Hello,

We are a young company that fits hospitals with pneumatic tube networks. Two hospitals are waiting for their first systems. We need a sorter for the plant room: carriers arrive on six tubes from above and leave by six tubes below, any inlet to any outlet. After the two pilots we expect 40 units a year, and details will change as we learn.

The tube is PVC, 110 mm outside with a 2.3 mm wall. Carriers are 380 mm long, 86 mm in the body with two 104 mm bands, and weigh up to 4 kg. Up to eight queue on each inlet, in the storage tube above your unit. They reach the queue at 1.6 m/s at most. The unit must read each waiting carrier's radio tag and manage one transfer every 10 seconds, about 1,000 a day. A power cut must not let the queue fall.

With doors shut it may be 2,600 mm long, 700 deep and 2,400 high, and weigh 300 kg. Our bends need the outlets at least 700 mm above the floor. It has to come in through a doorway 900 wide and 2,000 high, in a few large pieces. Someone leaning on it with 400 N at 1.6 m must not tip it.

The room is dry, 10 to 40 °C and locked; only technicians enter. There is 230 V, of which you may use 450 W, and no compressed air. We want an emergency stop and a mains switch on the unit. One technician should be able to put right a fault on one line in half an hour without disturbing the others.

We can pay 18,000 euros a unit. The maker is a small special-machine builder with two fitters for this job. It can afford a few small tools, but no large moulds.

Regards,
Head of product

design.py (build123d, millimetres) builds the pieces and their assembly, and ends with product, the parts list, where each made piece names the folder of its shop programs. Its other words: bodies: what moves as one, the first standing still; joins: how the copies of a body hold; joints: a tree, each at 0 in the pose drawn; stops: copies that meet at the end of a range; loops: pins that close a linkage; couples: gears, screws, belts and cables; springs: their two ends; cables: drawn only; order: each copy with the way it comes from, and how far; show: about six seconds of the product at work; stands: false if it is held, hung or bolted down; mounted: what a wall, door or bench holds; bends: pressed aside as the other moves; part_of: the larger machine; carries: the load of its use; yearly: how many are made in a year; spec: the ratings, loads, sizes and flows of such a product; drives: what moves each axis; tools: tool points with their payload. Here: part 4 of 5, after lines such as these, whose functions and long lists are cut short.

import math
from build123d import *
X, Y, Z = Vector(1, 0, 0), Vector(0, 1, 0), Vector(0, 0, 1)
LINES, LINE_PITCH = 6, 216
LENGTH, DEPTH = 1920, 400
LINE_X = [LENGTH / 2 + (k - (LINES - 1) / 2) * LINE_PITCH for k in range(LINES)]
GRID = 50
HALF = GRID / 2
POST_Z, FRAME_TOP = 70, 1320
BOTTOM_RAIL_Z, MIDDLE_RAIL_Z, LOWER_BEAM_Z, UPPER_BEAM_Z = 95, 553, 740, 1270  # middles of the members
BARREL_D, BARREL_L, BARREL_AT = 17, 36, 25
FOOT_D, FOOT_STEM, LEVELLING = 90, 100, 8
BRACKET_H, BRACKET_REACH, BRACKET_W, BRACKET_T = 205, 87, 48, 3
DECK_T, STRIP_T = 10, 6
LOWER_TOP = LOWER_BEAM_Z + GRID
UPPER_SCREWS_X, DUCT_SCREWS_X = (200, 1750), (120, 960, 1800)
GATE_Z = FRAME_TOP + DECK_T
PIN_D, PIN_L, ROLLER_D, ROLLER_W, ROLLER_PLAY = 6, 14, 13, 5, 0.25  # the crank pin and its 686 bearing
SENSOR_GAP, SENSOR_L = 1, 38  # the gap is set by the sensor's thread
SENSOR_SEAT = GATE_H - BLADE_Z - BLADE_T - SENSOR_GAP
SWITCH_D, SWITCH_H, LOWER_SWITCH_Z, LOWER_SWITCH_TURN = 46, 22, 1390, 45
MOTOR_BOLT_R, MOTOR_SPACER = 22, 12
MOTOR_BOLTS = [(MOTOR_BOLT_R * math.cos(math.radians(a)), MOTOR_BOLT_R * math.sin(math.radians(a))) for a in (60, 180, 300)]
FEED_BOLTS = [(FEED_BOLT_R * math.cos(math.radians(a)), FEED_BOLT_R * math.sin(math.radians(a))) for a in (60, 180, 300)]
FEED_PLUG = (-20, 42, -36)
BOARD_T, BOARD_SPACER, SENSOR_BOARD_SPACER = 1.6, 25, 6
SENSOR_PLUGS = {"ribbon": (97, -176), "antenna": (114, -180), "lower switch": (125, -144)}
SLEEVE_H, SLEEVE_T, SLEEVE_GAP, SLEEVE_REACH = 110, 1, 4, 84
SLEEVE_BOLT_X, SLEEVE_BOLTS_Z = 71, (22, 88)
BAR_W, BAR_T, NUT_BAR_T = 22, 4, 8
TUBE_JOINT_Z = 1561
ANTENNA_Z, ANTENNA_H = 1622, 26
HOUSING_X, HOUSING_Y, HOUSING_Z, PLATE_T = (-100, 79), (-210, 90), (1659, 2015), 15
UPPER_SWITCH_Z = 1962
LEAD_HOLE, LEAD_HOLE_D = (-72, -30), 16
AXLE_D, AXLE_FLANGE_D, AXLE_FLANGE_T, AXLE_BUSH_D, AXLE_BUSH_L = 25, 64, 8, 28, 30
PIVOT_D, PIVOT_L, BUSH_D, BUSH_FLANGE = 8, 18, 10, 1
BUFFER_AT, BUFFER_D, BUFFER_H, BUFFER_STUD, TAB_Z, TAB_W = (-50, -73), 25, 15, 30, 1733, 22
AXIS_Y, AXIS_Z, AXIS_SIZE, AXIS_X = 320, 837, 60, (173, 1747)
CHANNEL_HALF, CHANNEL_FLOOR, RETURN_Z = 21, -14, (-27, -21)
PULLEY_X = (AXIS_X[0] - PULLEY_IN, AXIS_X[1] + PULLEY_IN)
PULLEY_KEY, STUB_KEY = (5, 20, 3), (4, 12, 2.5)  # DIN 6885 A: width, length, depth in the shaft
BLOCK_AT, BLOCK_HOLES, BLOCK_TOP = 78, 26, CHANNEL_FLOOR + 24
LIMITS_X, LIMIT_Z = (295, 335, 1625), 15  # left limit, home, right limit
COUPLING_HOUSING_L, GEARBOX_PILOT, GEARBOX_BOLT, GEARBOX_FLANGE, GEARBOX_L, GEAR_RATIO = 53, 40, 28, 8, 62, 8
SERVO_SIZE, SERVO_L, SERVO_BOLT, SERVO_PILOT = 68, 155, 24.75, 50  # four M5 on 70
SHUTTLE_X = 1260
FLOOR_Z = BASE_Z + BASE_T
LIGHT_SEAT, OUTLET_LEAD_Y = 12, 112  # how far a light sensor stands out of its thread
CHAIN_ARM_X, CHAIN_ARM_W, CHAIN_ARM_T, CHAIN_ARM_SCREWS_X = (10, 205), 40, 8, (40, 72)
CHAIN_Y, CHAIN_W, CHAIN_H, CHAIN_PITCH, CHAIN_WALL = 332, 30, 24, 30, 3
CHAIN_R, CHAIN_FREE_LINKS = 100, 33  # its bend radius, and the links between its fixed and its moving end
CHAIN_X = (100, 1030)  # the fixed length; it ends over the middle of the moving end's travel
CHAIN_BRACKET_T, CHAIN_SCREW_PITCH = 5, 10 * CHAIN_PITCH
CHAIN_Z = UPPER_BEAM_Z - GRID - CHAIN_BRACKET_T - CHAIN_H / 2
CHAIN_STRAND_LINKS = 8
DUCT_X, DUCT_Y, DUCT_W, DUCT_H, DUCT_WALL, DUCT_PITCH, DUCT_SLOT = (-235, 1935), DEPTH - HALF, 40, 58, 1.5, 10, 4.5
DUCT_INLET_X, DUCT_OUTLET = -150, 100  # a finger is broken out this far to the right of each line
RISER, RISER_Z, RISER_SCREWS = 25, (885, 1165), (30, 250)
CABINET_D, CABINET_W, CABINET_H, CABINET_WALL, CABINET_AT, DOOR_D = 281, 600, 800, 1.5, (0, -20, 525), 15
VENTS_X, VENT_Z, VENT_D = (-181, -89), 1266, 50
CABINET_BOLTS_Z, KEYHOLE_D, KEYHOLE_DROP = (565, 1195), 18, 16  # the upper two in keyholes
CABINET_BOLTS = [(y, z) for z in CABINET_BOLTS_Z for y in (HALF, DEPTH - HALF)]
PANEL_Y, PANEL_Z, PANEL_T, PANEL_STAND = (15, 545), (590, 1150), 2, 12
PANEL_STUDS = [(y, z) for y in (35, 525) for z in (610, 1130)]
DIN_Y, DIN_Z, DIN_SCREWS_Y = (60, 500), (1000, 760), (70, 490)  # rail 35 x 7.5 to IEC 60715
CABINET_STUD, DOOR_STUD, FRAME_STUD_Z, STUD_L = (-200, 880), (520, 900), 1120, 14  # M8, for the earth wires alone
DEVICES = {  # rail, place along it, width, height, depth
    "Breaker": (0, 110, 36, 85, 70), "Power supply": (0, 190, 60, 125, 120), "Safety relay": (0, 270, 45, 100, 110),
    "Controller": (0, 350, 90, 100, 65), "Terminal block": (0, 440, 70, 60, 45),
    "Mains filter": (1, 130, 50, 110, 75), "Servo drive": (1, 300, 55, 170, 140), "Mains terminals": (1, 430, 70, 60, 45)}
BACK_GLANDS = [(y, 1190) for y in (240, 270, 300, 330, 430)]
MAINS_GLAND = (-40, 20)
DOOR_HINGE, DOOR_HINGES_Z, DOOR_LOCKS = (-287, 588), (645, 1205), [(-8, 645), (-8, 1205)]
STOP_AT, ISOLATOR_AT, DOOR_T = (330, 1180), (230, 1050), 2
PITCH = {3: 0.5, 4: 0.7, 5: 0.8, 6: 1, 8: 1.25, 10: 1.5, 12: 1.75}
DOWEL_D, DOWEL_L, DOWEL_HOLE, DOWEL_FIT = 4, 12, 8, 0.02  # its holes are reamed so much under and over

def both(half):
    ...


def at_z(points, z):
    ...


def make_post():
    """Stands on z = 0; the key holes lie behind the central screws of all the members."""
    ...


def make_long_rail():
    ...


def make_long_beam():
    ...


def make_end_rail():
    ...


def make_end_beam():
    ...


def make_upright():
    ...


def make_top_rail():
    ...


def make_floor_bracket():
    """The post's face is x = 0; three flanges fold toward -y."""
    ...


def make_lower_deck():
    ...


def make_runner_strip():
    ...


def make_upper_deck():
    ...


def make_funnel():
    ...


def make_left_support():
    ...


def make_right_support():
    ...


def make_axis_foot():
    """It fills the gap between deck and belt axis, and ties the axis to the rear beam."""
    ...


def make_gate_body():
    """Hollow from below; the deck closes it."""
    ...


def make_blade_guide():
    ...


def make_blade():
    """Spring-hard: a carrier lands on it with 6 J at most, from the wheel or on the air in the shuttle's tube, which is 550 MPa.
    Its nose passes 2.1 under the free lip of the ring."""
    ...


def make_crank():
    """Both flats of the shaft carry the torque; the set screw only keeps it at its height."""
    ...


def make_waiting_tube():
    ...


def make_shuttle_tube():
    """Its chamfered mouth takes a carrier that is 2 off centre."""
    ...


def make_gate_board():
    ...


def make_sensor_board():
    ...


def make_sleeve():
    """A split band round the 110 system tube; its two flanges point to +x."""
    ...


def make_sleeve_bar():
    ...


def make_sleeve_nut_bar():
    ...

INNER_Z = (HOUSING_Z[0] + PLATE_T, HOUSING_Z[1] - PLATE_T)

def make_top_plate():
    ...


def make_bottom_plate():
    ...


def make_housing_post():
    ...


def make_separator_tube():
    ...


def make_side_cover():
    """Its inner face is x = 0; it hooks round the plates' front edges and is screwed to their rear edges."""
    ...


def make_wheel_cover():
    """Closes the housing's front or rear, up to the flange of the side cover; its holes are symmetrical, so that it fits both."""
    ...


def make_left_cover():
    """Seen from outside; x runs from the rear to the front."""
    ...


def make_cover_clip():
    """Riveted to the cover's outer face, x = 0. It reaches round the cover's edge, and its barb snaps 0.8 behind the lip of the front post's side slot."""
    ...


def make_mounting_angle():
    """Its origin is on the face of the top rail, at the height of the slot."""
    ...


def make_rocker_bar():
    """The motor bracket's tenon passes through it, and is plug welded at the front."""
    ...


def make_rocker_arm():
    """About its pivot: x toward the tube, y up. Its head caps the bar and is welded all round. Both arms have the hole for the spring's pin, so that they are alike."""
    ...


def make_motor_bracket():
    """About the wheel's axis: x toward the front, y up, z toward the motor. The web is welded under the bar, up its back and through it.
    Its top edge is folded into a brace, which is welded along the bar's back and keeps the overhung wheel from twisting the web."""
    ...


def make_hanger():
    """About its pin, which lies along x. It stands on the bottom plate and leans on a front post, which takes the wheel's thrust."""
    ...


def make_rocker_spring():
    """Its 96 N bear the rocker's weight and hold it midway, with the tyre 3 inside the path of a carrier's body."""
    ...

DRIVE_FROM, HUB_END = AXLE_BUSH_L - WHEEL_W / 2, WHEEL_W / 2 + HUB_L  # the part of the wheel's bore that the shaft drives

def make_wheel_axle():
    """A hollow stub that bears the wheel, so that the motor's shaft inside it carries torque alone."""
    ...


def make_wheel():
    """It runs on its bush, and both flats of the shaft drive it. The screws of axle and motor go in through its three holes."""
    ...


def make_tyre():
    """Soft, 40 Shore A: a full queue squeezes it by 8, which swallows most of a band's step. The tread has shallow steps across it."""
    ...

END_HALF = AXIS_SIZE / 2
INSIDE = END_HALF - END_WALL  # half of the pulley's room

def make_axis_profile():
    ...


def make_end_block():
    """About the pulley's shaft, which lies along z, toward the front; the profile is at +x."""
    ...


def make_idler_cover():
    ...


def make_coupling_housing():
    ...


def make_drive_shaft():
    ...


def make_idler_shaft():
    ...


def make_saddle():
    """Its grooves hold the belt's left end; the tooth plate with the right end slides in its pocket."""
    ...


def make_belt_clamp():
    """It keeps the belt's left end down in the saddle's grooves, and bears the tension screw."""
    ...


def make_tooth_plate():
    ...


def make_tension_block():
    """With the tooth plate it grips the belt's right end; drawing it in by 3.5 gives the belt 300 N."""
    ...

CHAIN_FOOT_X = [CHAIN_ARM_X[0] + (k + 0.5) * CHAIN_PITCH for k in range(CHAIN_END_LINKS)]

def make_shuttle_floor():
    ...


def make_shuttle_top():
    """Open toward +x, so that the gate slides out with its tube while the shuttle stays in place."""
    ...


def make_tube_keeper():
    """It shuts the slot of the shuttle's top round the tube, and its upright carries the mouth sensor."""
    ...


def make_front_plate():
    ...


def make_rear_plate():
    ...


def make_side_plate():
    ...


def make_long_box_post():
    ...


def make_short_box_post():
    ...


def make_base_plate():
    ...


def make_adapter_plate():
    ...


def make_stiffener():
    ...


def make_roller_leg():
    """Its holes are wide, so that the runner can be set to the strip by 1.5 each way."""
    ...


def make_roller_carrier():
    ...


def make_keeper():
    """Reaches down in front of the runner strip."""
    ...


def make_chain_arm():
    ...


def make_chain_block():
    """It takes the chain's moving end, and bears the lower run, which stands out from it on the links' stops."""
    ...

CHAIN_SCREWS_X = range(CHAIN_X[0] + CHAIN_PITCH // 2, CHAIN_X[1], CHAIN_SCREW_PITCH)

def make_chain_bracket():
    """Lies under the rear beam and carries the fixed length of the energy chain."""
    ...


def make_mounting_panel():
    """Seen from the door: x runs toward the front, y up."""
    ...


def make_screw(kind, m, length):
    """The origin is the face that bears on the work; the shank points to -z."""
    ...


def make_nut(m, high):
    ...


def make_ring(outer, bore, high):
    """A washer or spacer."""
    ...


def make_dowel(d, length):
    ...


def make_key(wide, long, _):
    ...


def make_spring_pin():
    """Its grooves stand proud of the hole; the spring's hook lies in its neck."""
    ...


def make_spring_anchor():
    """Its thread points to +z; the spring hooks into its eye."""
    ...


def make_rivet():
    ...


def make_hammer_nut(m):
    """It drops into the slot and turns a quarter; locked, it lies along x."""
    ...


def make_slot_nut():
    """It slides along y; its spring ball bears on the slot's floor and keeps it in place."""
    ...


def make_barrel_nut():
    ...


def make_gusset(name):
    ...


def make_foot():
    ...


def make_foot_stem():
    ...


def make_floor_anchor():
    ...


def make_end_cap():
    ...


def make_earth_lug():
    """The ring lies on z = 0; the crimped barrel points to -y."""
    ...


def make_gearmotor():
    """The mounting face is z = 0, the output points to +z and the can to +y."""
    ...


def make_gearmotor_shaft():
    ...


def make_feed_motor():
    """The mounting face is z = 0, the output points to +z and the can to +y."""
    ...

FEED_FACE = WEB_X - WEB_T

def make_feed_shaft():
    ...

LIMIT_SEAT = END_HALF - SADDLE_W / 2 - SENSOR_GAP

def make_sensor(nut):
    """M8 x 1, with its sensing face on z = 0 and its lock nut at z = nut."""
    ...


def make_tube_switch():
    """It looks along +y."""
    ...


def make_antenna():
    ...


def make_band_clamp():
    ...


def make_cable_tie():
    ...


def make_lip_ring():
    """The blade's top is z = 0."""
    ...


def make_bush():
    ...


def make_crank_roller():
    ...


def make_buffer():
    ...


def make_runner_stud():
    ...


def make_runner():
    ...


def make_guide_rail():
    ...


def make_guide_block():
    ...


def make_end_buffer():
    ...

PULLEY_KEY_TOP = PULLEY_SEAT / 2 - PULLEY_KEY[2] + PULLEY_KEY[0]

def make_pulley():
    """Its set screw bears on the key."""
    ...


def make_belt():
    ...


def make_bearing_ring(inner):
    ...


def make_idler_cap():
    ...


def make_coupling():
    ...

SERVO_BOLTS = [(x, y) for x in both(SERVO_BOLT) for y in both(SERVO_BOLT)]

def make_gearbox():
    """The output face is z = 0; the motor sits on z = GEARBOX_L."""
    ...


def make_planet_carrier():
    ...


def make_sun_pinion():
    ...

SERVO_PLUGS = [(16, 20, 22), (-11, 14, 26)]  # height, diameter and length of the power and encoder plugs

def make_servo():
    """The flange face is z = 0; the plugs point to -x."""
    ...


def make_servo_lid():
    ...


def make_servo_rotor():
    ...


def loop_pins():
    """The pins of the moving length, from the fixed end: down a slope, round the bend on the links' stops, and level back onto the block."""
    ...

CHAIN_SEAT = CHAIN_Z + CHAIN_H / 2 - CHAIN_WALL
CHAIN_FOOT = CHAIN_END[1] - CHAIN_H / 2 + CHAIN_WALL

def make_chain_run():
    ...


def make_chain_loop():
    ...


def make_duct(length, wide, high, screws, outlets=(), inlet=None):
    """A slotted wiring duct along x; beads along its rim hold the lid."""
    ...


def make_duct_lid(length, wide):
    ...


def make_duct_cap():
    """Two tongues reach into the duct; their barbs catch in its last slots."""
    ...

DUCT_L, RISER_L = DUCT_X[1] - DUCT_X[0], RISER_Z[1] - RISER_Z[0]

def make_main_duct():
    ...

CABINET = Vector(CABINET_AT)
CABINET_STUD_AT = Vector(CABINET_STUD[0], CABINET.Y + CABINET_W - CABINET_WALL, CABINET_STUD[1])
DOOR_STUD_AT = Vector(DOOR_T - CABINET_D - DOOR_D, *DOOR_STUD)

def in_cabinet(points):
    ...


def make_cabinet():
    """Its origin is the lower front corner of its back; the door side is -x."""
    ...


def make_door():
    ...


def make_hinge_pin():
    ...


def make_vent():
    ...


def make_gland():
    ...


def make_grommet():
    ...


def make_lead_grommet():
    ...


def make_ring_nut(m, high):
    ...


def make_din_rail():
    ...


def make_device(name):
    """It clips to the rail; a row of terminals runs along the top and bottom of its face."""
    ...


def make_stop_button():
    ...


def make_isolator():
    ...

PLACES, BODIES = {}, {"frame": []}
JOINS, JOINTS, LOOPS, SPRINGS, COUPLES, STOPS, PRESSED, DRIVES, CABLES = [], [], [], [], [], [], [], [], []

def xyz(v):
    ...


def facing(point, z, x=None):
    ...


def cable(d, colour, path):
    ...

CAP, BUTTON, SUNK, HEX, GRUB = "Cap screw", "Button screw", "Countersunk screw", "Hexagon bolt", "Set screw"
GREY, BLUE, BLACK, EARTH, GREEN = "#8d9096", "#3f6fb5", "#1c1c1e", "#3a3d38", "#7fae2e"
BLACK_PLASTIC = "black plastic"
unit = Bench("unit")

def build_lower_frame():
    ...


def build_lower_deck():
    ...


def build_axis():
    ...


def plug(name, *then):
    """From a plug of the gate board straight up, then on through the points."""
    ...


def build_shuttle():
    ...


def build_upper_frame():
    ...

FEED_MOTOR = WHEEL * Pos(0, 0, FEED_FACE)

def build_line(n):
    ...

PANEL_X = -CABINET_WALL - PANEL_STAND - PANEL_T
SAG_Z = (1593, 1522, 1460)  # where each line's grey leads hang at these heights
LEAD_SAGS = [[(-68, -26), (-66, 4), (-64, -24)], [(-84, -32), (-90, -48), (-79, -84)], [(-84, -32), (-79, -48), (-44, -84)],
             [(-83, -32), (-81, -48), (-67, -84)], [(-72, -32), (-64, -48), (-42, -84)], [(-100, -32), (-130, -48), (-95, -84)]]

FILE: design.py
def terminal(name, k, top=True, off=30):
    """A device's k-th terminal, and the way out of it."""
    rail, y, wide, high, deep = DEVICES[name]
    at = Vector(PANEL_X - deep + 17, y - (6 - wide // 2 + 8 * k), DIN_Z[rail] + (high / 2 - 7) * (1 if top else -1))
    return [at, at - X * off]


def through_duct(n, k, d, end):
    """From line n along the duct and down into the cabinet; k is the cable's place in the bundle."""
    x, y, z = LINE_X[n - 1] + DUCT_OUTLET, DUCT_Y - 7 + 7 * (k % 3), GATE_Z + 18 + 7 * (k // 3)
    drop = Vector(DUCT_INLET_X + 7 - 7 * (k // 3), y, GATE_Z)
    return unit.via((x, DUCT_Y - 50, z - 2), (x - 2, DUCT_Y - 22, z), (x - 30, y, z), (x - 70, y, z), (drop.X + 70, y, z), (drop.X + 20, y, z), drop,
                    drop - Z * 30, drop - Z * 120, *end)


def wire_line(n, line, gate, lugs):
    board = GATE_Z + SENSOR_BOARD_SPACER + BOARD_T
    socket = lambda name: [(*SENSOR_PLUGS[name], board + 14), (*SENSOR_PLUGS[name], board)]
    ends = terminal("Terminal block", n)[::-1]
    cable(5, BLUE, gate.via(*plug("supply", (36, -168, 82), (66, -140, 76), (96, -100, 40), (104, -50, 18), (104, 0, 12), (102, 60, 12))) + through_duct(n, n - 1, 5, ends))
    cable(1.2, "#b9b4a6", gate.via(*plug("ribbon", (48, -118, 72), (72, -150, 52))) + line.via((92, -172, board + 26), *socket("ribbon")))
    motor, (hx, hy) = (FEED_MOTOR * Pos(FEED_PLUG)).position, LEAD_HOLE
    drop = lambda s: [(hx + s, hy, INNER_Z[0] + 12), (hx + s, hy, HOUSING_Z[0] - 12), *((x + s, y, z) for (x, y), z in zip(LEAD_SAGS[n - 1], SAG_Z))]
    cable(5, GREY, line.via(motor, motor - Z * 12, body=f"rocker {n}") + line.via((-90, -70, 1745), (-80, -36, 1715), *drop(-3))
          + gate.via(*plug("separator motor", (-16, -124, 94))[::-1]))
    cable(4, GREY, line.via((-SWITCH_D / 2, -65, UPPER_SWITCH_Z), (-32, -65, UPPER_SWITCH_Z - 2), (-48, -46, 1942), (-55, -33, 1890), (-68, -28, 1740), *drop(3))
          + gate.via(*plug("upper switch", (-14, -104, 92))[::-1]))
    down = [(-37, 84, 1420), (-27, 96, 1360), (40, 106, GATE_Z + 10), (94, 74, GATE_Z + 7), (96, 0, GATE_Z + 7), (101, -60, GATE_Z + 9), (110, -100, GATE_Z + 18)]
    if not lugs:  # it hangs beside the earth lead
        down = [(-20, 96, 1606), (20, 92, 1604), (57, 72, 1590), (77, 70, 1518), (83, 74, 1462), (74, 92, 1400), (80, 98, 1352), *down[3:]]
    cable(3, BLACK, line.via((-18, 65, ANTENNA_Z + 10), (-24, 66, ANTENNA_Z + 9), (-35, 78, ANTENNA_Z - 4), *down, (116, -150, board + 30), *socket("antenna")))
    bow = [(Rot(Z=LOWER_SWITCH_TURN) * Pos(x, -65, LOWER_SWITCH_Z + z)).position for x, z in ((-SWITCH_D / 2, 0), (-28, 1), (-31, 17), (-12, 31), (14, 31), (36, 13))]
    cable(3, BLACK, line.via(*bow, (94, -28, 1385), (112, -70, 1378), (123, -125, board + 26), *socket("lower switch")))
    foot = Vector(SLEEVE_BOLT_X, SLEEVE_GAP / 2 + SLEEVE_T + NUT_BAR_T + 3.5, TUBE_JOINT_Z - SLEEVE_H / 2 + SLEEVE_BOLTS_Z[0] - 28)
    for k, lug in enumerate(lugs):
        start = lug_way(lug)
        cable(3.5, EARTH, line.via(*start, (start[1].X, -108, 1520), (74 + 4 * k, -70, 1468), (73, -15, 1466), foot - Z * 12, foot))
    if not lugs:
        cable(3.5, EARTH, line.via(foot, foot - Z * 20, (70, 20, 1420), (92, 80, 1370)) + through_duct(n, 5 + n, 3.5, terminal("Mains terminals", 5 + n)[::-1]))


def earth_stud(bench, at, face, x, out):
    """A lug and a nut on a welded stud; gives the way of the wire out of the lug."""
    place, path = facing(at, face, x), bench.moves(face * 40, out)
    bench.put("Earth lug", place, path=path)
    bench.put("Nut M8", place * Pos(0, 0, 0.8), path=path)
    return lug_way(place)


def lug_way(place):
    return [(place * Pos(0, -r, 3.5)).position for r in (28, 40)]


def build_cabinet():
    """Gives the ways out of the earth lugs on case, door and frame."""
    box = unit.aside("cabinet")
    case = box.put("Cabinet", Pos(CABINET))
    box.put("Vent", [facing((x, CABINET.Y, VENT_Z), -Y, X) for x in VENTS_X], -Y, 20, joins=(case, "press"))
    box.put("Cable gland", [facing((0, y, z), X) for y, z in BACK_GLANDS], X, 20)
    box.put("Gland nut", [facing((-CABINET_WALL, y, z), -X, Z) for y, z in BACK_GLANDS], -X, 20)
    box.put("Cable gland", facing((*MAINS_GLAND, CABINET.Z - 6), -Z), -Z, 20)
    box.put("Grommet", Pos(DUCT_INLET_X, DUCT_Y, CABINET.Z + CABINET_H), joins=(case, "press"))
    case_earth = earth_stud(box, CABINET_STUD_AT, -Y, X, -X * 150)
    bolts = [Vector(-CABINET_WALL, y, z) for y, z in CABINET_BOLTS]

    def fasten(spots):
        unit.put("Washer M8", [facing(p, -X) for p in spots], -X, 300)
        unit.screw(CAP, 8, 16, [p - X * 1.6 for p in spots], -X)

    fasten(bolts[2:])
    unit.fit(box, path=unit.moves(Z * KEYHOLE_DROP, -X * 80))  # it hangs on the upper two before they are drawn tight
    fasten(bolts[:2])
    plate = unit.aside("mounting panel")
    plate.put("Mounting panel", facing((PANEL_X + PANEL_T, 0, PANEL_Z[0]), -X, -Y))
    rails = plate.put("DIN rail", [facing((PANEL_X, DIN_Y[0], z), -X, Y) for z in DIN_Z], -X, 20)
    for name, (rail, y, *_) in DEVICES.items():
        plate.put(name, facing((PANEL_X, y, DIN_Z[rail]), -X, -Y), Y, 560 - y, joins=(rails[rail], "clamp"))
    holes = [Vector(PANEL_X, y, z) for y in DIN_SCREWS_Y for z in DIN_Z]
    plate.screw(BUTTON, 4, 8, [p - X for p in holes], -X)
    plate.put("Nut M4", [facing(p + X * PANEL_T, X) for p in holes], X, 10)
    unit.fit(plate, -X, 300)
    unit.put("Nut M8", [facing((PANEL_X, y, z), -X) for y, z in PANEL_STUDS], -X, 300)
    door, face = unit.aside("door", body="door"), -CABINET_D - DOOR_D
    leaf = door.put("Door", Pos(CABINET))
    door.put("Stop button", facing((face, *STOP_AT), -X), -X, 60)
    door.put("Isolator", facing((face, *ISOLATOR_AT), -X, Y), -X, 70)
    door.put("Ring nut", [facing((face + DOOR_T, *at), X) for at in (STOP_AT, ISOLATOR_AT)], X, 70)
    door_earth = earth_stud(door, DOOR_STUD_AT, X, Y, X * 60)
    unit.fit(door, -X, 80)
    unit.put("Hinge pin", [Pos(*DOOR_HINGE, z + 20) for z in DOOR_HINGES_Z], Z, 50, joins=(case, "press"))
    undone = {f"door screw {k + 1}": 11 * 360 for k in range(len(DOOR_LOCKS))}
    unit.joint("door", "hinge", "frame", (*DOOR_HINGE, DOOR_HINGES_Z[0]), -Z, (0, 180), after=undone, holds_by="hand")
    STOPS.append({"joint": "door", "at": 180, "between": [leaf, case]})
    for (name, turn), (y, z) in zip(undone.items(), DOOR_LOCKS):
        unit.screw(BUTTON, 6, 25, [(face, y, z)], -X, name)
        unit.joint(name, "screw", "frame", (face, y, z), -X, (0, turn), pitch=PITCH[6], comes_out=True)
    stud = Vector(HALF, DEPTH, FRAME_STUD_Z)  # the nut's teeth cut through the post's anodising
    unit.nuts([stud], Y, Z)
    unit.put("Earth lug", facing(stud, Y, X), Y, 20)
    unit.put("Washer M8", facing(stud + Y * 0.8, Y), Y, 10)
    unit.bolt(CAP, 16, [stud], Y, 2.4)
    return case_earth, door_earth, lug_way(facing(stud, Y, X))


def build_ways():
    """Ducts and energy chain."""
    duct = unit.put("Duct", Pos(DUCT_X[0], DUCT_Y, GATE_Z), Z, 80)
    unit.bolt(BUTTON, 25, [(x, DUCT_Y, FRAME_TOP) for x in DUCT_SCREWS_X], Z, DECK_T + DUCT_WALL, path=[Z * 100])
    unit.put("Duct lid", Pos(DUCT_X[0], DUCT_Y, GATE_Z + DUCT_H), Z, 30, joins=(duct, "snap"))
    for x, turn, out in zip(DUCT_X, (180, 0), (-X, X)):
        unit.put("Duct cap", Pos(x, DUCT_Y, GATE_Z) * Rot(Z=turn), out, 40, joins=(duct, "snap"))
    for x, y, out in ((HALF, DEPTH - GRID, -Y), (GRID, DEPTH - HALF, X)):
        spots, place = [(x, y, RISER_Z[0] + z) for z in RISER_SCREWS], facing((x, y, RISER_Z[0]), out, Z)
        path = (out * 60, X * 100, Y * 200)
        unit.nuts(spots, out, Z)
        riser = unit.put("Riser duct", place, path=unit.moves(*path))
        unit.bolt(BUTTON, 16, spots, out, DUCT_WALL, path=path)
        unit.put("Riser lid", place * Pos(0, 0, RISER - 2), joins=(riser, "snap"), path=unit.moves(*path))
    under = UPPER_BEAM_Z - GRID
    spots, run = [(x, DEPTH - HALF, under) for x in CHAIN_SCREWS_X], unit.aside("fixed length of the chain")
    run.put("Chain bracket", Pos(0, 0, under - CHAIN_BRACKET_T))
    run.put("Chain run", Pos(0, CHAIN_Y), -Z)
    run.screw(BUTTON, 5, 8, [(x, CHAIN_Y, CHAIN_SEAT) for x in CHAIN_SCREWS_X], -Z, path=[-Z * 40])
    unit.nuts(spots, -Z, X)
    unit.fit(run, path=unit.moves(-Z * 10, Y * 120))
    unit.bolt(BUTTON, 16, spots, -Z, CHAIN_BRACKET_T)
    unit.put("Chain block", Pos(SHUTTLE_X, CHAIN_Y, FLOOR_Z + CHAIN_ARM_T), body="travel", path=unit.moves(Z * 10, Y * 120))
    unit.put("Chain loop", Pos(0, CHAIN_Y), Y, 120, "travel")
    unit.screw(BUTTON, 6, 35, [(SHUTTLE_X + x, CHAIN_Y, CHAIN_FOOT) for x in CHAIN_FOOT_X], Z, "travel", (Z * 70, Y * 120))

def wire_cabinet(shuttle_gate, earths):
    def link(d, colour, a, b):
        middle = (a[1] + b[1]) / 2
        cable(d, colour, unit.via(*a, Vector(min(a[1].X, b[1].X, -165) - 12, middle.Y, middle.Z), *b[::-1]))

    def out_through(k, start, s=0):
        y, z = BACK_GLANDS[k]
        return [*start, (start[1].X - 20, (start[1].Y + y) / 2, start[1].Z + 50), (-150, y, z - 40), (-70, y + s, z), (-20, y + s, z), (20, y + s, z)]

    def from_door(d, colour, start, k, end):
        """Along the door, then down beside the hinge in a bow that twists as the door opens."""
        z, s = start[-1].Z, 7 * k
        along = [(-240, start[-1].Y + 60, z), (-262, 470, z - 5)] * (start[-1].Y < 400)
        cable(d, colour, unit.via(*start, *along, (-262 + s, 535, z - 70), body="door") + unit.via((-205 + s, 505, z - 170), (-245 + s, 540, z - 270), (-190, 500, z - 310), *end[::-1]))

    inner, (case_earth, door_earth, frame_earth) = -CABINET_D - DOOR_D, earths
    stop = [Vector(inner + r, *STOP_AT) for r in (45, 62)]
    feed, load = ([Vector(inner + r, *ISOLATOR_AT) + Z * s for r in (55, 72)] for s in both(5))
    x, y = MAINS_GLAND
    inlet = terminal("Mains terminals", 0, False)
    cable(8, BLACK, unit.via((x, y, CABINET.Z - 22), (x, y, CABINET.Z + 20), (x - 30, y + 50, 610), (-110, 330, 640), inlet[1] + Vector(-15, 30, -40), *inlet[::-1]))
    from_door(6, BLACK, feed, 0, terminal("Mains terminals", 0))
    from_door(6, BLACK, load, 1, terminal("Breaker", 1, off=110))
    from_door(4, GREY, stop, 2, terminal("Safety relay", 3, off=70))
    from_door(4.5, GREEN, door_earth, 3, terminal("Mains terminals", 3, False))
    link(4.5, GREEN, case_earth, terminal("Mains terminals", 3))
    link(3.5, GREEN, terminal("Mains filter", 4, False), terminal("Mains terminals", 5, False))
    y, z = BACK_GLANDS[4]
    cable(4.5, GREEN, unit.via(*out_through(4, terminal("Mains terminals", 4)), (32, y - 8, z - 10), *frame_earth[::-1]))
    link(4, BLACK, terminal("Breaker", 1, False), terminal("Mains filter", 1))
    link(4, BLACK, terminal("Mains filter", 1, False), terminal("Servo drive", 1, False))
    link(4, BLACK, terminal("Mains filter", 3), terminal("Power supply", 1, False))
    link(4, BLUE, terminal("Power supply", 1), terminal("Safety relay", 1))
    link(3, BLUE, terminal("Power supply", 4), terminal("Controller", 1))
    link(4, BLUE, terminal("Safety relay", 1, False), terminal("Terminal block", 1, False))
    link(3, GREY, terminal("Controller", 2, False), terminal("Terminal block", 4, False))
    link(3, GREY, terminal("Controller", 6, False), terminal("Servo drive", 0))
    link(3, GREY, terminal("Safety relay", 3, False), terminal("Servo drive", 2))
    servo_end = AXIS_Y - INSIDE - COUPLING_HOUSING_L - GEARBOX_L - SERVO_L + 22
    for k, ((high, _, long), d, colour) in enumerate(zip(SERVO_PLUGS, (7, 6), ("#e2561d", BLACK))):
        socket, x, y = Vector(PULLEY_X[0] - SERVO_SIZE / 2 - long, servo_end, AXIS_Z + high), HALF + 4.5 - 9 * k, DEPTH - GRID - 14
        cable(d, colour, unit.via(*out_through(k, terminal("Servo drive", 4 + k)), (48, BACK_GLANDS[k][0] + 26, 1198 + 8 * k), (x + 10, y - 16, 1200), (x, y, RISER_Z[1] + 5),
                                  (x, y, RISER_Z[1] - 40), (x, y, RISER_Z[0] + 30), (x, y, RISER_Z[0] - 5), (x + 4, y - 35, socket.Z), (50, 130, socket.Z),
                                  socket + Vector(-24, 26, 0), socket - X * 4, socket))
    for k, x in enumerate(LIMITS_X):
        tail, s = Vector(x, AXIS_Y + END_HALF - LIMIT_SEAT + SENSOR_L, AXIS_Z + LIMIT_Z), 2.9 * (k - 1)
        down = (GRID + 13, DUCT_Y + 2 * s)
        lying = [(along, 393, LOWER_TOP + DECK_T + 3) for along in (400, 440, x, x + 40)]
        slack = [(1775, 372, 825), (1788, 362, 860), (1764, 360, 873), (1738, 364, 860)]  # a loop at the idler's end
        back = -1 if x < SHUTTLE_X else 1
        cable(2.8, BLUE, unit.via(*out_through(2, terminal("Controller", 5 + k), s), (52, 322 + s, 1188), (down[0], down[1] - 14, 1184), (*down, RISER_Z[1]), (*down, RISER_Z[1] - 40),
                                  (*down, RISER_Z[0] + 30), (*down, RISER_Z[0] - 2), (90, down[1], 864), (140, 384, 876 + s), (200, 394 + s, 850 - s),
                                  *(lying + slack) * (back > 0), (x + 45 * back, 400, tail.Z - 10 - 2 * s), (x + 12 * back, 399, tail.Z - 3), tail + Y * 6, tail))
    pins = [Vector(p.X, CHAIN_Y, p.Y) for p in loop_pins()[CHAIN_STRAND_LINKS:]]
    start, sag = Vector(CHAIN_X[1], CHAIN_Y, CHAIN_Z), (pins[1] - pins[0]).normalized()
    strand = [["frame", xyz(start), xyz(sag)], ["travel", xyz(pins[0]), xyz(sag)]]
    CABLES.append({"d": CHAIN_H, "finish": BLACK_PLASTIC, "through": strand})  # the first free links of the energy chain
    cable(6, BLUE, unit.via(*out_through(3, terminal("Terminal block", 0)), (55, CHAIN_Y, 1192), (CHAIN_X[0], CHAIN_Y, CHAIN_Z - 2), (CHAIN_X[0] + 50, CHAIN_Y, CHAIN_Z - 2),
                            start - X * 40, start)
          + unit.via(*pins, (1249, 331, 950), (1240, 328, 971), (1249, 324, 992), (1270, 320, 1001), (1345, 310, 1000), (1392, 285, 995), (1425, 240, 995), body="travel")
          + shuttle_gate.via(*plug("supply")[::-1]))


build_lower_frame()
build_lower_deck()
build_axis()
SHUTTLE_GATE = build_shuttle()
build_upper_frame()
for number in range(1, LINES + 1):
    build_line(number)
EARTHS = build_cabinet()
build_ways()
wire_cabinet(SHUTTLE_GATE, EARTHS)

# ======================================================================= What the pieces are

PROFILE, PLATE = ("aluminium 6063-T6", "#dcdddf anodised aluminium"), ("aluminium 6061-T6", "aluminium")
DECK, STAINLESS = ("phenolic laminate", "#4a4b4f plastic"), ("stainless steel 304", "stainless steel")
ZINC = ("mild steel S235", "zinc steel")
MADE = {
    **dict.fromkeys(["Post", "Long rail", "Long beam", "End rail", "End beam", "Upright", "Top rail", "Housing post", "Long box post", "Short box post", "Axis profile"], PROFILE),
    **dict.fromkeys(["Left support", "Right support", "End block", "Idler cover", "Coupling housing", "Saddle", "Belt clamp", "Shuttle floor", "Base plate",
                     "Adapter plate", "Stiffener", "Roller leg", "Roller carrier", "Keeper", "Chain arm", "Hanger", "Tooth plate", "Tension block", "Axis foot"], PLATE),
    **dict.fromkeys(["Lower deck", "Upper deck"], DECK),
    **dict.fromkeys(["Rocker bar", "Rocker arm", "Motor bracket", "Cover clip"], STAINLESS),
    "Blade": ("stainless spring steel 301", "stainless steel"), "Wheel axle": ("stainless steel 303", "stainless steel"), "Rocker spring": ("spring steel", "zinc steel"),
    **dict.fromkeys(["Sleeve bar", "Sleeve nut bar", "Tube keeper"], ZINC),
    **dict.fromkeys(["Front plate", "Rear plate"], ("aluminium 6061-T6", "#b3aca9 aluminium")),
    **dict.fromkeys(["Top plate", "Bottom plate", "Shuttle top"], ("PVC", "#a9abae plastic")),
    **dict.fromkeys(["Waiting tube", "Shuttle tube"], ("PVC", "#cfd0d3 plastic")),
    **dict.fromkeys(["Drive shaft", "Idler shaft"], ("steel C45", "blackened steel")),
    **dict.fromkeys(["Gate board", "Sensor board"], ("FR4", "#2f6b3a plastic")),
    "Runner strip": ("phenolic laminate", "#2e2f33 plastic"), "Floor bracket": ("mild steel S235", "black paint"),
    "Funnel": ("PVC", "#8590a0 plastic"), "Separator tube": ("PVC", "#666c78 plastic"), "Gate body": ("PVC", "#d6d6d8 plastic"),
    "Side plate": ("PVC", "#f0f0f0 plastic"), "Blade guide": ("acetal (POM)", "white plastic"), "Chain block": ("HDPE", "#1f6b47 plastic"),
    "Sleeve": ("stainless steel 304", "polished stainless steel"), "Chain bracket": ("mild steel S235", "black paint"), "Side cover": ("steel DC01", "#7c7f7f paint"),
    **dict.fromkeys(["Mounting angle", "Wheel cover", "Left cover"], ("aluminium 5052-H32", "#e4e5e7 anodised aluminium")), "Crank": ("steel C45", "zinc steel"),
    "Wheel": ("aluminium 6061-T6", "black anodised aluminium"),
    "Tyre": ("rubber NR", "black rubber"), "Mounting panel": ("galvanised steel DX51D", "zinc steel"),
}
STANDARDS = {CAP: "ISO4762", BUTTON: "ISO7380", SUNK: "ISO10642", HEX: "ISO4017", GRUB: "ISO4026"}
SCREWS = {name: (kind, *map(int, name[len(kind) + 2:].split("x"))) for name in PLACES for kind in STANDARDS if name.startswith(kind + " M")}


def thread(male, m, start, end, pitch=None):
    return {"male": male, "d": m, "pitch": pitch or PITCH[m], "from": xyz(start), "to": xyz(end)}


def tapped(m, points, way, depth, pitch=None):
    return [thread(False, m, p, Vector(p) + way * depth, pitch) for p in points]


def bought(name, material, finish, grams, threads=None, **more):
    return {"bought": name, "material": material, "finish": finish, "grams": grams, **({"threads": threads} if threads else {}), **more}


STEEL, DUCT_GREY, CABINET_GREY = "mild steel S235", "#9b9a96 plastic", "#cdd0d1 paint"
GEARMOTOR = "DC gear motor 24 V 40 W, self-locking worm 100:1, 5 N m at 30 rpm, output in ball bearings, with thermal cut-out"
FEED_GEARMOTOR = "DC gear motor 24 V 60 W, self-locking worm and spur stage 336:1, 23 N m at 9 rpm, with thermal cut-out"
SERVO = "AC servo motor 230 V 200 W 0.64 N m 3000 rpm with absolute encoder"
GEARBOX = "planetary gearbox 8:1, size 60, square output flange, keyed shaft, clamp hub for the motor"
GUIDE, FOOT = "profile rail guide size 15, 1380 long, with two sealed blocks", "levelling foot 90 with M12 stem"
RUNNER, CHAIN = "track roller 30 x 14 with polyamide tyre, M8 stud", f"energy chain {CHAIN_H} x {CHAIN_W}, pitch {CHAIN_PITCH}, bend radius {CHAIN_R}, self-supporting over 700"
ON_RAIL = ", DIN rail clip"
PROXIMITY = "inductive sensor M8 x 1, 2 mm on all metals, 24 V 0.3 W, NPN, with lock nut"
BOUGHT = {
    **{name: {"bought": f"{STANDARDS[kind]} M{m}x{length}", "finish": "zinc steel"} for name, (kind, m, length) in SCREWS.items()},
    **{f"Nut M{m}": {"bought": f"ISO4032 M{m}", "finish": "zinc steel"} for m in (4, 6, 8)},
    **{f"Washer M{m}": {"bought": f"ISO7089 M{m}", "finish": "zinc steel"} for m in (6, 8)},
    "Lock nut M12": {"bought": "ISO4035 M12", "finish": "zinc steel"},
    **{f"Dowel {size}": {"bought": f"ISO2338 {size}"} for size in ("4x12", "6x14", "8x18")}, "Crank roller": {"bought": "BEARING 686"}, "Rivet": {"bought": "RIVET 3x1.8"},
    "Bearing inner ring": {"bought": "BEARING 6001"}, "Bearing outer ring": {"bought": "BEARING 6001"},
    "Hammer nut M8": bought("hammer nut M8 for slot 10", STEEL, "zinc steel", 6, tapped(8, [(0, 0, 0)], -Z, 6)),
    "Slot nut": bought("clip-in slot nut M8 with spring ball, for slot 10", STEEL, "zinc steel", 18, tapped(8, [(0, 0, 3)], -Z, 9)),
    "Hammer nut M6": bought("hammer nut M6 for slot 8", STEEL, "zinc steel", 2.5, tapped(6, [(0, 0, 0)], -Z, 4)),
    "Barrel nut": bought("barrel nut 17 x 36 M10, profile connector", STEEL, "zinc steel", 52, tapped(10, [(-BARREL_D / 2, 0, -HALF)], X, BARREL_D)),
    "Gusset": bought("die-cast gusset 43 x 43", "aluminium A380", "aluminium", 65),
    "Large gusset": bought("die-cast gusset 80 x 80", "aluminium A380", "aluminium", 170),
    "Foot": bought(FOOT, "PA6-GF30", BLACK_PLASTIC, 110),
    "Foot stem": bought(FOOT, STEEL, "zinc steel", 70, [thread(True, 12, (0, 0, 20), (0, 0, FOOT_STEM))]),
    "Floor anchor": bought("concrete screw M10", STEEL, "zinc steel", 20, [thread(True, 10, (0, 0, 0), (0, 0, -BRACKET_T), -PITCH[10])], hosted=True),
    "End cap": bought("profile end cap 50 x 50", "PA6", BLACK_PLASTIC, 9),
    "Earth lug": bought("insulated ring lug M8 for 6 mm2", "copper", "#d9b01c plastic", 3),
    "Motor spacer": bought("spacer 10 x 5.3 x 12", "aluminium 6061-T6", "#e6e6e6 aluminium", 2),
    "Board spacer": bought("nylon spacer 11 x 3.2 x 25", "PA6", "white plastic", 2.5),
    "Sensor board spacer": bought("nylon spacer 6 x 3.2 x 6", "PA6", "white plastic", 0.2),
    "Gearmotor": bought(GEARMOTOR, STEEL, "#8f9396 steel", 680, tapped(5, at_z(MOTOR_BOLTS, 0), -Z, 13)),
    "Gearmotor shaft": bought(GEARMOTOR, "steel C45", "steel", 50),
    "Feed motor": bought(FEED_GEARMOTOR, STEEL, "#8f9396 steel", 1350, tapped(5, at_z(FEED_BOLTS, 0), -Z, 13)),
    "Feed motor shaft": bought(FEED_GEARMOTOR, "steel C45", "steel", 140, tapped(5, [(0, 0, HUB_END - FEED_FACE)], -Z, 13)),
    "Wheel bush": bought("polymer plain bearing 25 x 28 x 30", "acetal (POM)", "#55585c plastic", 5),
    "Large washer M5": bought("large washer 20 x 5.3 x 1.5", STEEL, "zinc steel", 3.5),
    "Spring pin": bought("grooved pin with neck DIN 1469 C, 6 x 20", STEEL, "zinc steel", 4),
    "Spring anchor": bought("spring anchor M5 with eye", STEEL, "zinc steel", 5, [thread(True, 5, (0, 0, 0), (0, 0, 10))]),
    "Key 5x20": bought("parallel key DIN 6885 A, 5 x 5 x 20", "steel C45", "steel", 3.7),
    "Key 4x12": bought("parallel key DIN 6885 A, 4 x 4 x 12", "steel C45", "steel", 1.4),
    "Light sensor": bought("diffuse photoelectric sensor M8 x 1, 30 mm with background suppression, 24 V 0.4 W, NPN, with lock nut", "stainless steel 303", "stainless steel", 12,
                           [thread(True, 8, (0, 0, LIGHT_SEAT), (0, 0, SENSOR_L - 8), 1)]),
    "Sensor": bought(PROXIMITY, "stainless steel 303", "stainless steel", 12, [thread(True, 8, (0, 0, 0), (0, 0, SENSOR_SEAT), 1)]),
    "Limit sensor": bought(PROXIMITY + ", normally closed", "stainless steel 303", "stainless steel", 12, [thread(True, 8, (0, 0, 0), (0, 0, LIMIT_SEAT), 1)]),
    "Tube switch": bought("plug-in optical tube switch 24 V 0.5 W with saddle for 110 tube", "PVC", "#b4b6bd plastic", 30),
    "Antenna": bought("RFID ring antenna with reader 24 V 1 W, clip for 110 tube", "PVC", BLACK_PLASTIC, 80),
    "Band clamp": bought("worm-drive hose clamp 100-120", "stainless steel 304", "stainless steel", 40),
    "Cable tie": bought("cable tie clamp 4 x 100", "PA6", "#c9c9c6 plastic", 0.5),
    "Lip ring": bought("lip seal ring for 110 tube", "rubber NBR", "black rubber", 13),
    "Bush": bought("flanged polymer plain bearing 8 x 10 x 7", "acetal (POM)", "#55585c plastic", 0.4),
    "Buffer": bought("rubber buffer 25 x 15 with M6 stud", "rubber NR", "black rubber", 16, [thread(True, 6, (0, 0, BUFFER_H), (0, 0, BUFFER_H + BUFFER_STUD))]),
    "Runner stud": bought(RUNNER, "steel C45", "steel", 20, [thread(True, 8, (0, 0, 0), (0, 0, -16))]),
    "Runner": bought(RUNNER, "PA6", BLACK_PLASTIC, 25),
    "Guide rail": bought(GUIDE, "bearing steel 100Cr6", "steel", 1720),
    "Guide block": bought(GUIDE, "bearing steel 100Cr6", "steel", 150,
                          tapped(4, [(x, y, BLOCK_TOP - CHANNEL_FLOOR) for x in both(BLOCK_HOLES / 2) for y in both(BLOCK_HOLES / 2)], -Z, 8)),
    "End buffer": bought("polyurethane buffer block 42 x 34, cut to length", "TPU", BLACK_PLASTIC, 160),
    "Pulley": bought("flanged timing pulley AT5, 31 teeth, bore 15 with keyway", "aluminium 6061-T6", "aluminium", 105, tapped(5, [(0, PULLEY_KEY_TOP + 0.3, 0)], Y, 13)),
    "Belt": bought("timing belt 16 AT5, steel cord, open-ended", "TPU", "#d8d8d2 plastic", 190),
    "Idler cap": bought("bearing cap 48", "PA6", BLACK_PLASTIC, 6),
    "Coupling": bought("elastomer jaw coupling 30, 12.5 N m rated and 25 peak, steel clamp hubs 11 and 14 with keyways", "steel C45", "steel", 120),
    "Gearbox": bought(GEARBOX, "steel C45", "aluminium", 650, tapped(5, at_z(SERVO_BOLTS, GEARBOX_L), -Z, 14)),
    "Planet carrier": bought(GEARBOX, "steel C45", "steel", 190), "Sun pinion": bought(GEARBOX, "steel C45", "steel", 70),
    "Servo stator": bought(SERVO, "aluminium 6063-T6", "#737a84 paint", 1150), "Servo rotor": bought(SERVO, "steel C45", "steel", 400),
    "Servo lid": bought(SERVO, "aluminium A380", "#d4d5d8 aluminium", 35),
    "Chain run": bought(CHAIN + ", fixed length of 31 links", "PA6-GF30", BLACK_PLASTIC, 295),
    "Chain loop": bought(CHAIN + ", moving length of 35 links", "PA6-GF30", BLACK_PLASTIC, 335),
    "Duct": bought("slotted wiring duct 40 x 60", "PVC", DUCT_GREY, 560), "Duct lid": bought("wiring duct lid 40", "PVC", DUCT_GREY, 300),
    "Duct cap": bought("wiring duct end cap 40 x 60", "PVC", DUCT_GREY, 20),
    "Riser duct": bought("slotted wiring duct 25 x 25", "PVC", DUCT_GREY, 36), "Riser lid": bought("wiring duct lid 25", "PVC", DUCT_GREY, 26),
    "Cabinet": bought("sheet steel wall enclosure 600 x 800 x 300", "steel DC01", CABINET_GREY, 15800,
                      tapped(6, in_cabinet([(-CABINET_D, y, z) for y, z in DOOR_LOCKS]), X, 8 + CABINET_WALL)
                      + [thread(True, 8, CABINET_STUD_AT - CABINET, CABINET_STUD_AT - CABINET - Y * STUD_L)]
                      + [thread(True, 8, p, p - X * STUD_L) for p in in_cabinet([(PANEL_X + PANEL_T, y, z) for y, z in PANEL_STUDS])]
                      + tapped(16, in_cabinet([(*MAINS_GLAND, CABINET.Z - 6)]), Z, 6 + CABINET_WALL, 1.5)),
    "Door": bought("enclosure door 600 x 800 with foamed seal", "steel DC01", CABINET_GREY, 8100,
                   [thread(True, 8, DOOR_STUD_AT - CABINET, DOOR_STUD_AT - CABINET + X * STUD_L)]),
    "Hinge pin": bought("enclosure hinge pin 6 x 40", STEEL, "zinc steel", 10),
    "Vent": bought("round vent grille 50", "ABS", "#dfe1e2 plastic", 5),
    "Cable gland": bought("cable gland M16 x 1.5", "PA6", "grey plastic", 6, [thread(True, 16, (0, 0, 0), (0, 0, -8), 1.5)]),
    "Gland nut": bought("lock nut M16 x 1.5", "PA6", "grey plastic", 1, tapped(16, [(0, 0, 0)], Z, 5, 1.5)),
    "Grommet": bought("grommet 34", "rubber EPDM", "black rubber", 5),
    "DIN rail": bought("DIN rail 35 x 7.5", "galvanised steel DX51D", "zinc steel", 150),
    "Breaker": bought("circuit breaker 230 V C6, two poles" + ON_RAIL, "PA6-GF30 V0", "#e2e2de plastic", 240),
    "Power supply": bought("power supply 230 V to 24 V 10 A, 15 A for 4 s" + ON_RAIL, "aluminium 5052-H32", "aluminium", 900),
    "Safety relay": bought("two-channel safety relay 24 V 2 W, contacts 12 A" + ON_RAIL, "PA6-GF30 V0", "#e8c21a plastic", 350),
    "Controller": bought("transfer controller 24 V 5 W with RS-485 and eight inputs" + ON_RAIL, "PC-ABS V0", "#4b5058 plastic", 350),
    "Terminal block": bought("fused terminal block 24 V, eight ways of 6.3 A" + ON_RAIL, "PA6-GF30 V0", "grey plastic", 200),
    "Mains terminals": bought("terminal block 230 V for L, N and earth, its earth ways bonded to the rail" + ON_RAIL, "PA6-GF30 V0", "grey plastic", 160),
    "Mains filter": bought("mains filter 230 V 6 A" + ON_RAIL, "galvanised steel DX51D", "zinc steel", 450),
    "Servo drive": bought("servo drive 230 V 200 W with safe torque off" + ON_RAIL, "PC-ABS V0", "#33363b plastic", 1100),
    "Stop button": bought("emergency stop button 22, two break contacts 24 V", "PA6-GF30 V0", "#c0281e plastic", 70, [thread(True, 22, (0, 0, 0), (0, 0, -14), 1.5)]),
    "Isolator": bought("rotary isolator switch 230 V 16 A", "PA6-GF30 V0", "#c0281e plastic", 130, [thread(True, 22, (0, 0, 0), (0, 0, -14), 1.5)]),
    "Ring nut": bought("ring nut M22 x 1.5", "PA6", BLACK_PLASTIC, 2, tapped(22, [(0, 0, 0)], Z, 7, 1.5)),
    "Lead grommet": bought("sleeve grommet 16 x 15", "rubber EPDM", "black rubber", 1.5),
}


def folder(name):
    return name.lower().replace(" ", "_")


def planned(name):
    """A made piece."""
    material, finish = MADE[name]
    return {"folder": folder(name), "material": material, "finish": finish}


def copies(name, piece):
    return [place * piece for place in PLACES[name]]


def screws(name):
    return copies(name, make_screw(*SCREWS[name]))


if __name__ == "__main__":
    assembly = Compound(children=[
        *copies("Post", make_post()),  # Post
        *copies("End rail", make_end_rail()),  # End rail
        *copies("Long rail", make_long_rail()),  # Long rail
        *copies("End beam", make_end_beam()),  # End beam
        *copies("Long beam", make_long_beam()),  # Long beam
        *copies("Floor bracket", make_floor_bracket()),  # Floor bracket
        *copies("Lower deck", make_lower_deck()),  # Lower deck
        *copies("Runner strip", make_runner_strip()),  # Runner strip
        *copies("Funnel", make_funnel()),  # Funnel
        *copies("Axis profile", make_axis_profile()),  # Axis profile
        *copies("Axis foot", make_axis_foot()),  # Axis foot
        *copies("Saddle", make_saddle()),  # Saddle
        *copies("End block", make_end_block()),  # End block
        *copies("Drive shaft", make_drive_shaft()),  # Drive shaft
        *copies("Coupling housing", make_coupling_housing()),  # Coupling housing
        *copies("Left support", make_left_support()),  # Left support
        *copies("Idler shaft", make_idler_shaft()),  # Idler shaft
        *copies("Idler cover", make_idler_cover()),  # Idler cover
        *copies("Right support", make_right_support()),  # Right support
        *copies("Tooth plate", make_tooth_plate()),  # Tooth plate
        *copies("Tension block", make_tension_block()),  # Tension block
        *copies("Belt clamp", make_belt_clamp()),  # Belt clamp
        *copies("Base plate", make_base_plate()),  # Base plate
        *copies("Stiffener", make_stiffener()),  # Stiffener
        *copies("Roller leg", make_roller_leg()),  # Roller leg
        *copies("Roller carrier", make_roller_carrier()),  # Roller carrier
        *copies("Keeper", make_keeper()),  # Keeper
        *copies("Shuttle floor", make_shuttle_floor()),  # Shuttle floor
        *copies("Adapter plate", make_adapter_plate()),  # Adapter plate
        *copies("Blade", make_blade()),  # Blade
        *copies("Blade guide", make_blade_guide()),  # Blade guide
        *copies("Gate body", make_gate_body()),  # Gate body
        *copies("Shuttle tube", make_shuttle_tube()),  # Shuttle tube
        *copies("Crank", make_crank()),  # Crank
        *copies("Gate board", make_gate_board()),  # Gate board
        *copies("Shuttle top", make_shuttle_top()),  # Shuttle top
        *copies("Long box post", make_long_box_post()),  # Long box post
        *copies("Short box post", make_short_box_post()),  # Short box post
        *copies("Front plate", make_front_plate()),  # Front plate
        *copies("Rear plate", make_rear_plate()),  # Rear plate
        *copies("Side plate", make_side_plate()),  # Side plate
        *copies("Tube keeper", make_tube_keeper()),  # Tube keeper
        *copies("Chain arm", make_chain_arm()),  # Chain arm
        *copies("Upright", make_upright()),  # Upright
        *copies("Upper deck", make_upper_deck()),  # Upper deck
        *copies("Top rail", make_top_rail()),  # Top rail
        *copies("Waiting tube", make_waiting_tube()),  # Waiting tube
        *copies("Sensor board", make_sensor_board()),  # Sensor board
        *copies("Bottom plate", make_bottom_plate()),  # Bottom plate
        *copies("Mounting angle", make_mounting_angle()),  # Mounting angle
        *copies("Separator tube", make_separator_tube()),  # Separator tube
        *copies("Rocker bar", make_rocker_bar()),  # Rocker bar
        *copies("Rocker arm", make_rocker_arm()),  # Rocker arm
        *copies("Motor bracket", make_motor_bracket()),  # Motor bracket
        *copies("Wheel", make_wheel()),  # Wheel
        *copies("Tyre", make_tyre()),  # Tyre
        *copies("Wheel axle", make_wheel_axle()),  # Wheel axle
        *copies("Rocker spring", make_rocker_spring()),  # Rocker spring
        *copies("Housing post", make_housing_post()),  # Housing post
        *copies("Top plate", make_top_plate()),  # Top plate
        *copies("Hanger", make_hanger()),  # Hanger
        *copies("Side cover", make_side_cover()),  # Side cover
        *copies("Wheel cover", make_wheel_cover()),  # Wheel cover
        *copies("Left cover", make_left_cover()),  # Left cover
        *copies("Cover clip", make_cover_clip()),  # Cover clip
        *copies("Sleeve", make_sleeve()),  # Sleeve
        *copies("Sleeve bar", make_sleeve_bar()),  # Sleeve bar
        *copies("Sleeve nut bar", make_sleeve_nut_bar()),  # Sleeve nut bar
        *copies("Mounting panel", make_mounting_panel()),  # Mounting panel
        *copies("Chain bracket", make_chain_bracket()),  # Chain bracket
        *copies("Chain block", make_chain_block()),  # Chain block
        *copies("Barrel nut", make_barrel_nut()),  # Barrel nut
        *copies("Foot", make_foot()),  # Foot
        *copies("Foot stem", make_foot_stem()),  # Foot stem
        *copies("Lock nut M12", make_nut(12, 6)),  # Lock nut M12
        *copies("Hammer nut M8", make_hammer_nut(8)),  # Hammer nut M8
        *copies("Gusset", make_gusset("Gusset")),  # Gusset
        *copies("Floor anchor", make_floor_anchor()),  # Floor anchor
        *copies("Washer M8", make_ring(16, 8.4, 1.6)),  # Washer M8
        *copies("Guide rail", make_guide_rail()),  # Guide rail
        *copies("Guide block", make_guide_block()),  # Guide block
        *copies("End buffer", make_end_buffer()),  # End buffer
        *copies("Limit sensor", make_sensor(LIMIT_SEAT)),  # Limit sensor
        *copies("Pulley", make_pulley()),  # Pulley
        *copies("Key 5x20", make_key(*PULLEY_KEY)),  # Key 5x20
        *copies("Key 4x12", make_key(*STUB_KEY)),  # Key 4x12
        *copies("Dowel 4x12", make_dowel(DOWEL_D, DOWEL_L)),  # Dowel 4x12
        *copies("Bearing inner ring", make_bearing_ring(True)),  # Bearing inner ring
        *copies("Bearing outer ring", make_bearing_ring(False)),  # Bearing outer ring
        *copies("Gearbox", make_gearbox()),  # Gearbox
        *copies("Planet carrier", make_planet_carrier()),  # Planet carrier
        *copies("Sun pinion", make_sun_pinion()),  # Sun pinion
        *copies("Coupling", make_coupling()),  # Coupling
        *copies("Servo stator", make_servo()),  # Servo stator
        *copies("Servo rotor", make_servo_rotor()),  # Servo rotor
        *copies("Servo lid", make_servo_lid()),  # Servo lid
        *copies("Idler cap", make_idler_cap()),  # Idler cap
        *copies("Belt", make_belt()),  # Belt
        *copies("Washer M6", make_ring(12, 6.4, 1.6)),  # Washer M6
        *copies("Runner", make_runner()),  # Runner
        *copies("Runner stud", make_runner_stud()),  # Runner stud
        *copies("Tube switch", make_tube_switch()),  # Tube switch
        *copies("Lip ring", make_lip_ring()),  # Lip ring
        *copies("Motor spacer", make_ring(10, 5.3, MOTOR_SPACER)),  # Motor spacer
        *copies("Gearmotor", make_gearmotor()),  # Gearmotor
        *copies("Gearmotor shaft", make_gearmotor_shaft()),  # Gearmotor shaft
        *copies("Dowel 6x14", make_dowel(PIN_D, PIN_L)),  # Dowel 6x14
        *copies("Light sensor", make_sensor(LIGHT_SEAT - 4)),  # Light sensor
        *copies("Sensor", make_sensor(SENSOR_SEAT)),  # Sensor
        *copies("Board spacer", make_ring(11, 3.2, BOARD_SPACER)),  # Board spacer
        *copies("Hammer nut M6", make_hammer_nut(6)),  # Hammer nut M6
        *copies("Large gusset", make_gusset("Large gusset")),  # Large gusset
        *copies("Slot nut", make_slot_nut()),  # Slot nut
        *copies("End cap", make_end_cap()),  # End cap
        *copies("Sensor board spacer", make_ring(6, 3.2, SENSOR_BOARD_SPACER)),  # Sensor board spacer
        *copies("Antenna", make_antenna()),  # Antenna
        *copies("Lead grommet", make_lead_grommet()),  # Lead grommet
        *copies("Band clamp", make_band_clamp()),  # Band clamp
        *copies("Bush", make_bush()),  # Bush
        *copies("Wheel bush", make_ring(AXLE_BUSH_D + 0.05, AXLE_D + 0.06, AXLE_BUSH_L)),  # Wheel bush
        *copies("Feed motor", make_feed_motor()),  # Feed motor
        *copies("Feed motor shaft", make_feed_shaft()),  # Feed motor shaft
        *copies("Large washer M5", make_ring(20, 5.3, 1.5)),  # Large washer M5
        *copies("Spring pin", make_spring_pin()),  # Spring pin
        *copies("Spring anchor", make_spring_anchor()),  # Spring anchor
        *copies("Crank roller", make_crank_roller()),  # Crank roller
        *copies("Buffer", make_buffer()),  # Buffer
        *copies("Nut M6", make_nut(6, 5.2)),  # Nut M6
        *copies("Cable tie", make_cable_tie()),  # Cable tie
        *copies("Dowel 8x18", make_dowel(PIVOT_D, PIVOT_L)),  # Dowel 8x18
        *copies("Rivet", make_rivet()),  # Rivet
        *copies("Earth lug", make_earth_lug()),  # Earth lug
        *copies("Nut M8", make_nut(8, 6.8)),  # Nut M8

        *copies("Cabinet", make_cabinet()),  # Cabinet
        *copies("Vent", make_vent()),  # Vent
        *copies("Cable gland", make_gland()),  # Cable gland
        *copies("Gland nut", make_ring_nut(16, 5)),  # Gland nut
        *copies("Grommet", make_grommet()),  # Grommet
        *copies("DIN rail", make_din_rail()),  # DIN rail
        *copies("Breaker", make_device("Breaker")),  # Breaker
        *copies("Power supply", make_device("Power supply")),  # Power supply
        *copies("Safety relay", make_device("Safety relay")),  # Safety relay
        *copies("Controller", make_device("Controller")),  # Controller
        *copies("Terminal block", make_device("Terminal block")),  # Terminal block
        *copies("Mains filter", make_device("Mains filter")),  # Mains filter
        *copies("Servo drive", make_device("Servo drive")),  # Servo drive
        *copies("Mains terminals", make_device("Mains terminals")),  # Mains terminals
        *copies("Nut M4", make_nut(4, 3.2)),  # Nut M4
        *copies("Door", make_door()),  # Door
        *copies("Stop button", make_stop_button()),  # Stop button
        *copies("Isolator", make_isolator()),  # Isolator
        *copies("Ring nut", make_ring_nut(22, 7)),  # Ring nut
        *copies("Hinge pin", make_hinge_pin()),  # Hinge pin
        *copies("Duct", make_main_duct()),  # Duct
        *copies("Duct lid", make_duct_lid(DUCT_L, DUCT_W)),  # Duct lid
        *copies("Duct cap", make_duct_cap()),  # Duct cap
        *copies("Riser duct", make_duct(RISER_L, RISER, RISER - 2, RISER_SCREWS)),  # Riser duct
        *copies("Riser lid", make_duct_lid(RISER_L, RISER)),  # Riser lid
        *copies("Chain run", make_chain_run()),  # Chain run
        *copies("Chain loop", make_chain_loop()),  # Chain loop
        *screws("Button screw M4x8"),  # Button screw M4x8
        *screws("Button screw M4x12"),  # Button screw M4x12
        *screws("Button screw M5x8"),  # Button screw M5x8
        *screws("Button screw M5x12"),  # Button screw M5x12
        *screws("Button screw M6x10"),  # Button screw M6x10
        *screws("Button screw M6x16"),  # Button screw M6x16
        *screws("Button screw M6x20"),  # Button screw M6x20
        *screws("Button screw M6x25"),  # Button screw M6x25
        *screws("Button screw M6x35"),  # Button screw M6x35
        *screws("Button screw M8x16"),  # Button screw M8x16
        *screws("Button screw M8x25"),  # Button screw M8x25
        *screws("Button screw M10x40"),  # Button screw M10x40
        *screws("Cap screw M3x16"),  # Cap screw M3x16
        *screws("Cap screw M3x20"),  # Cap screw M3x20
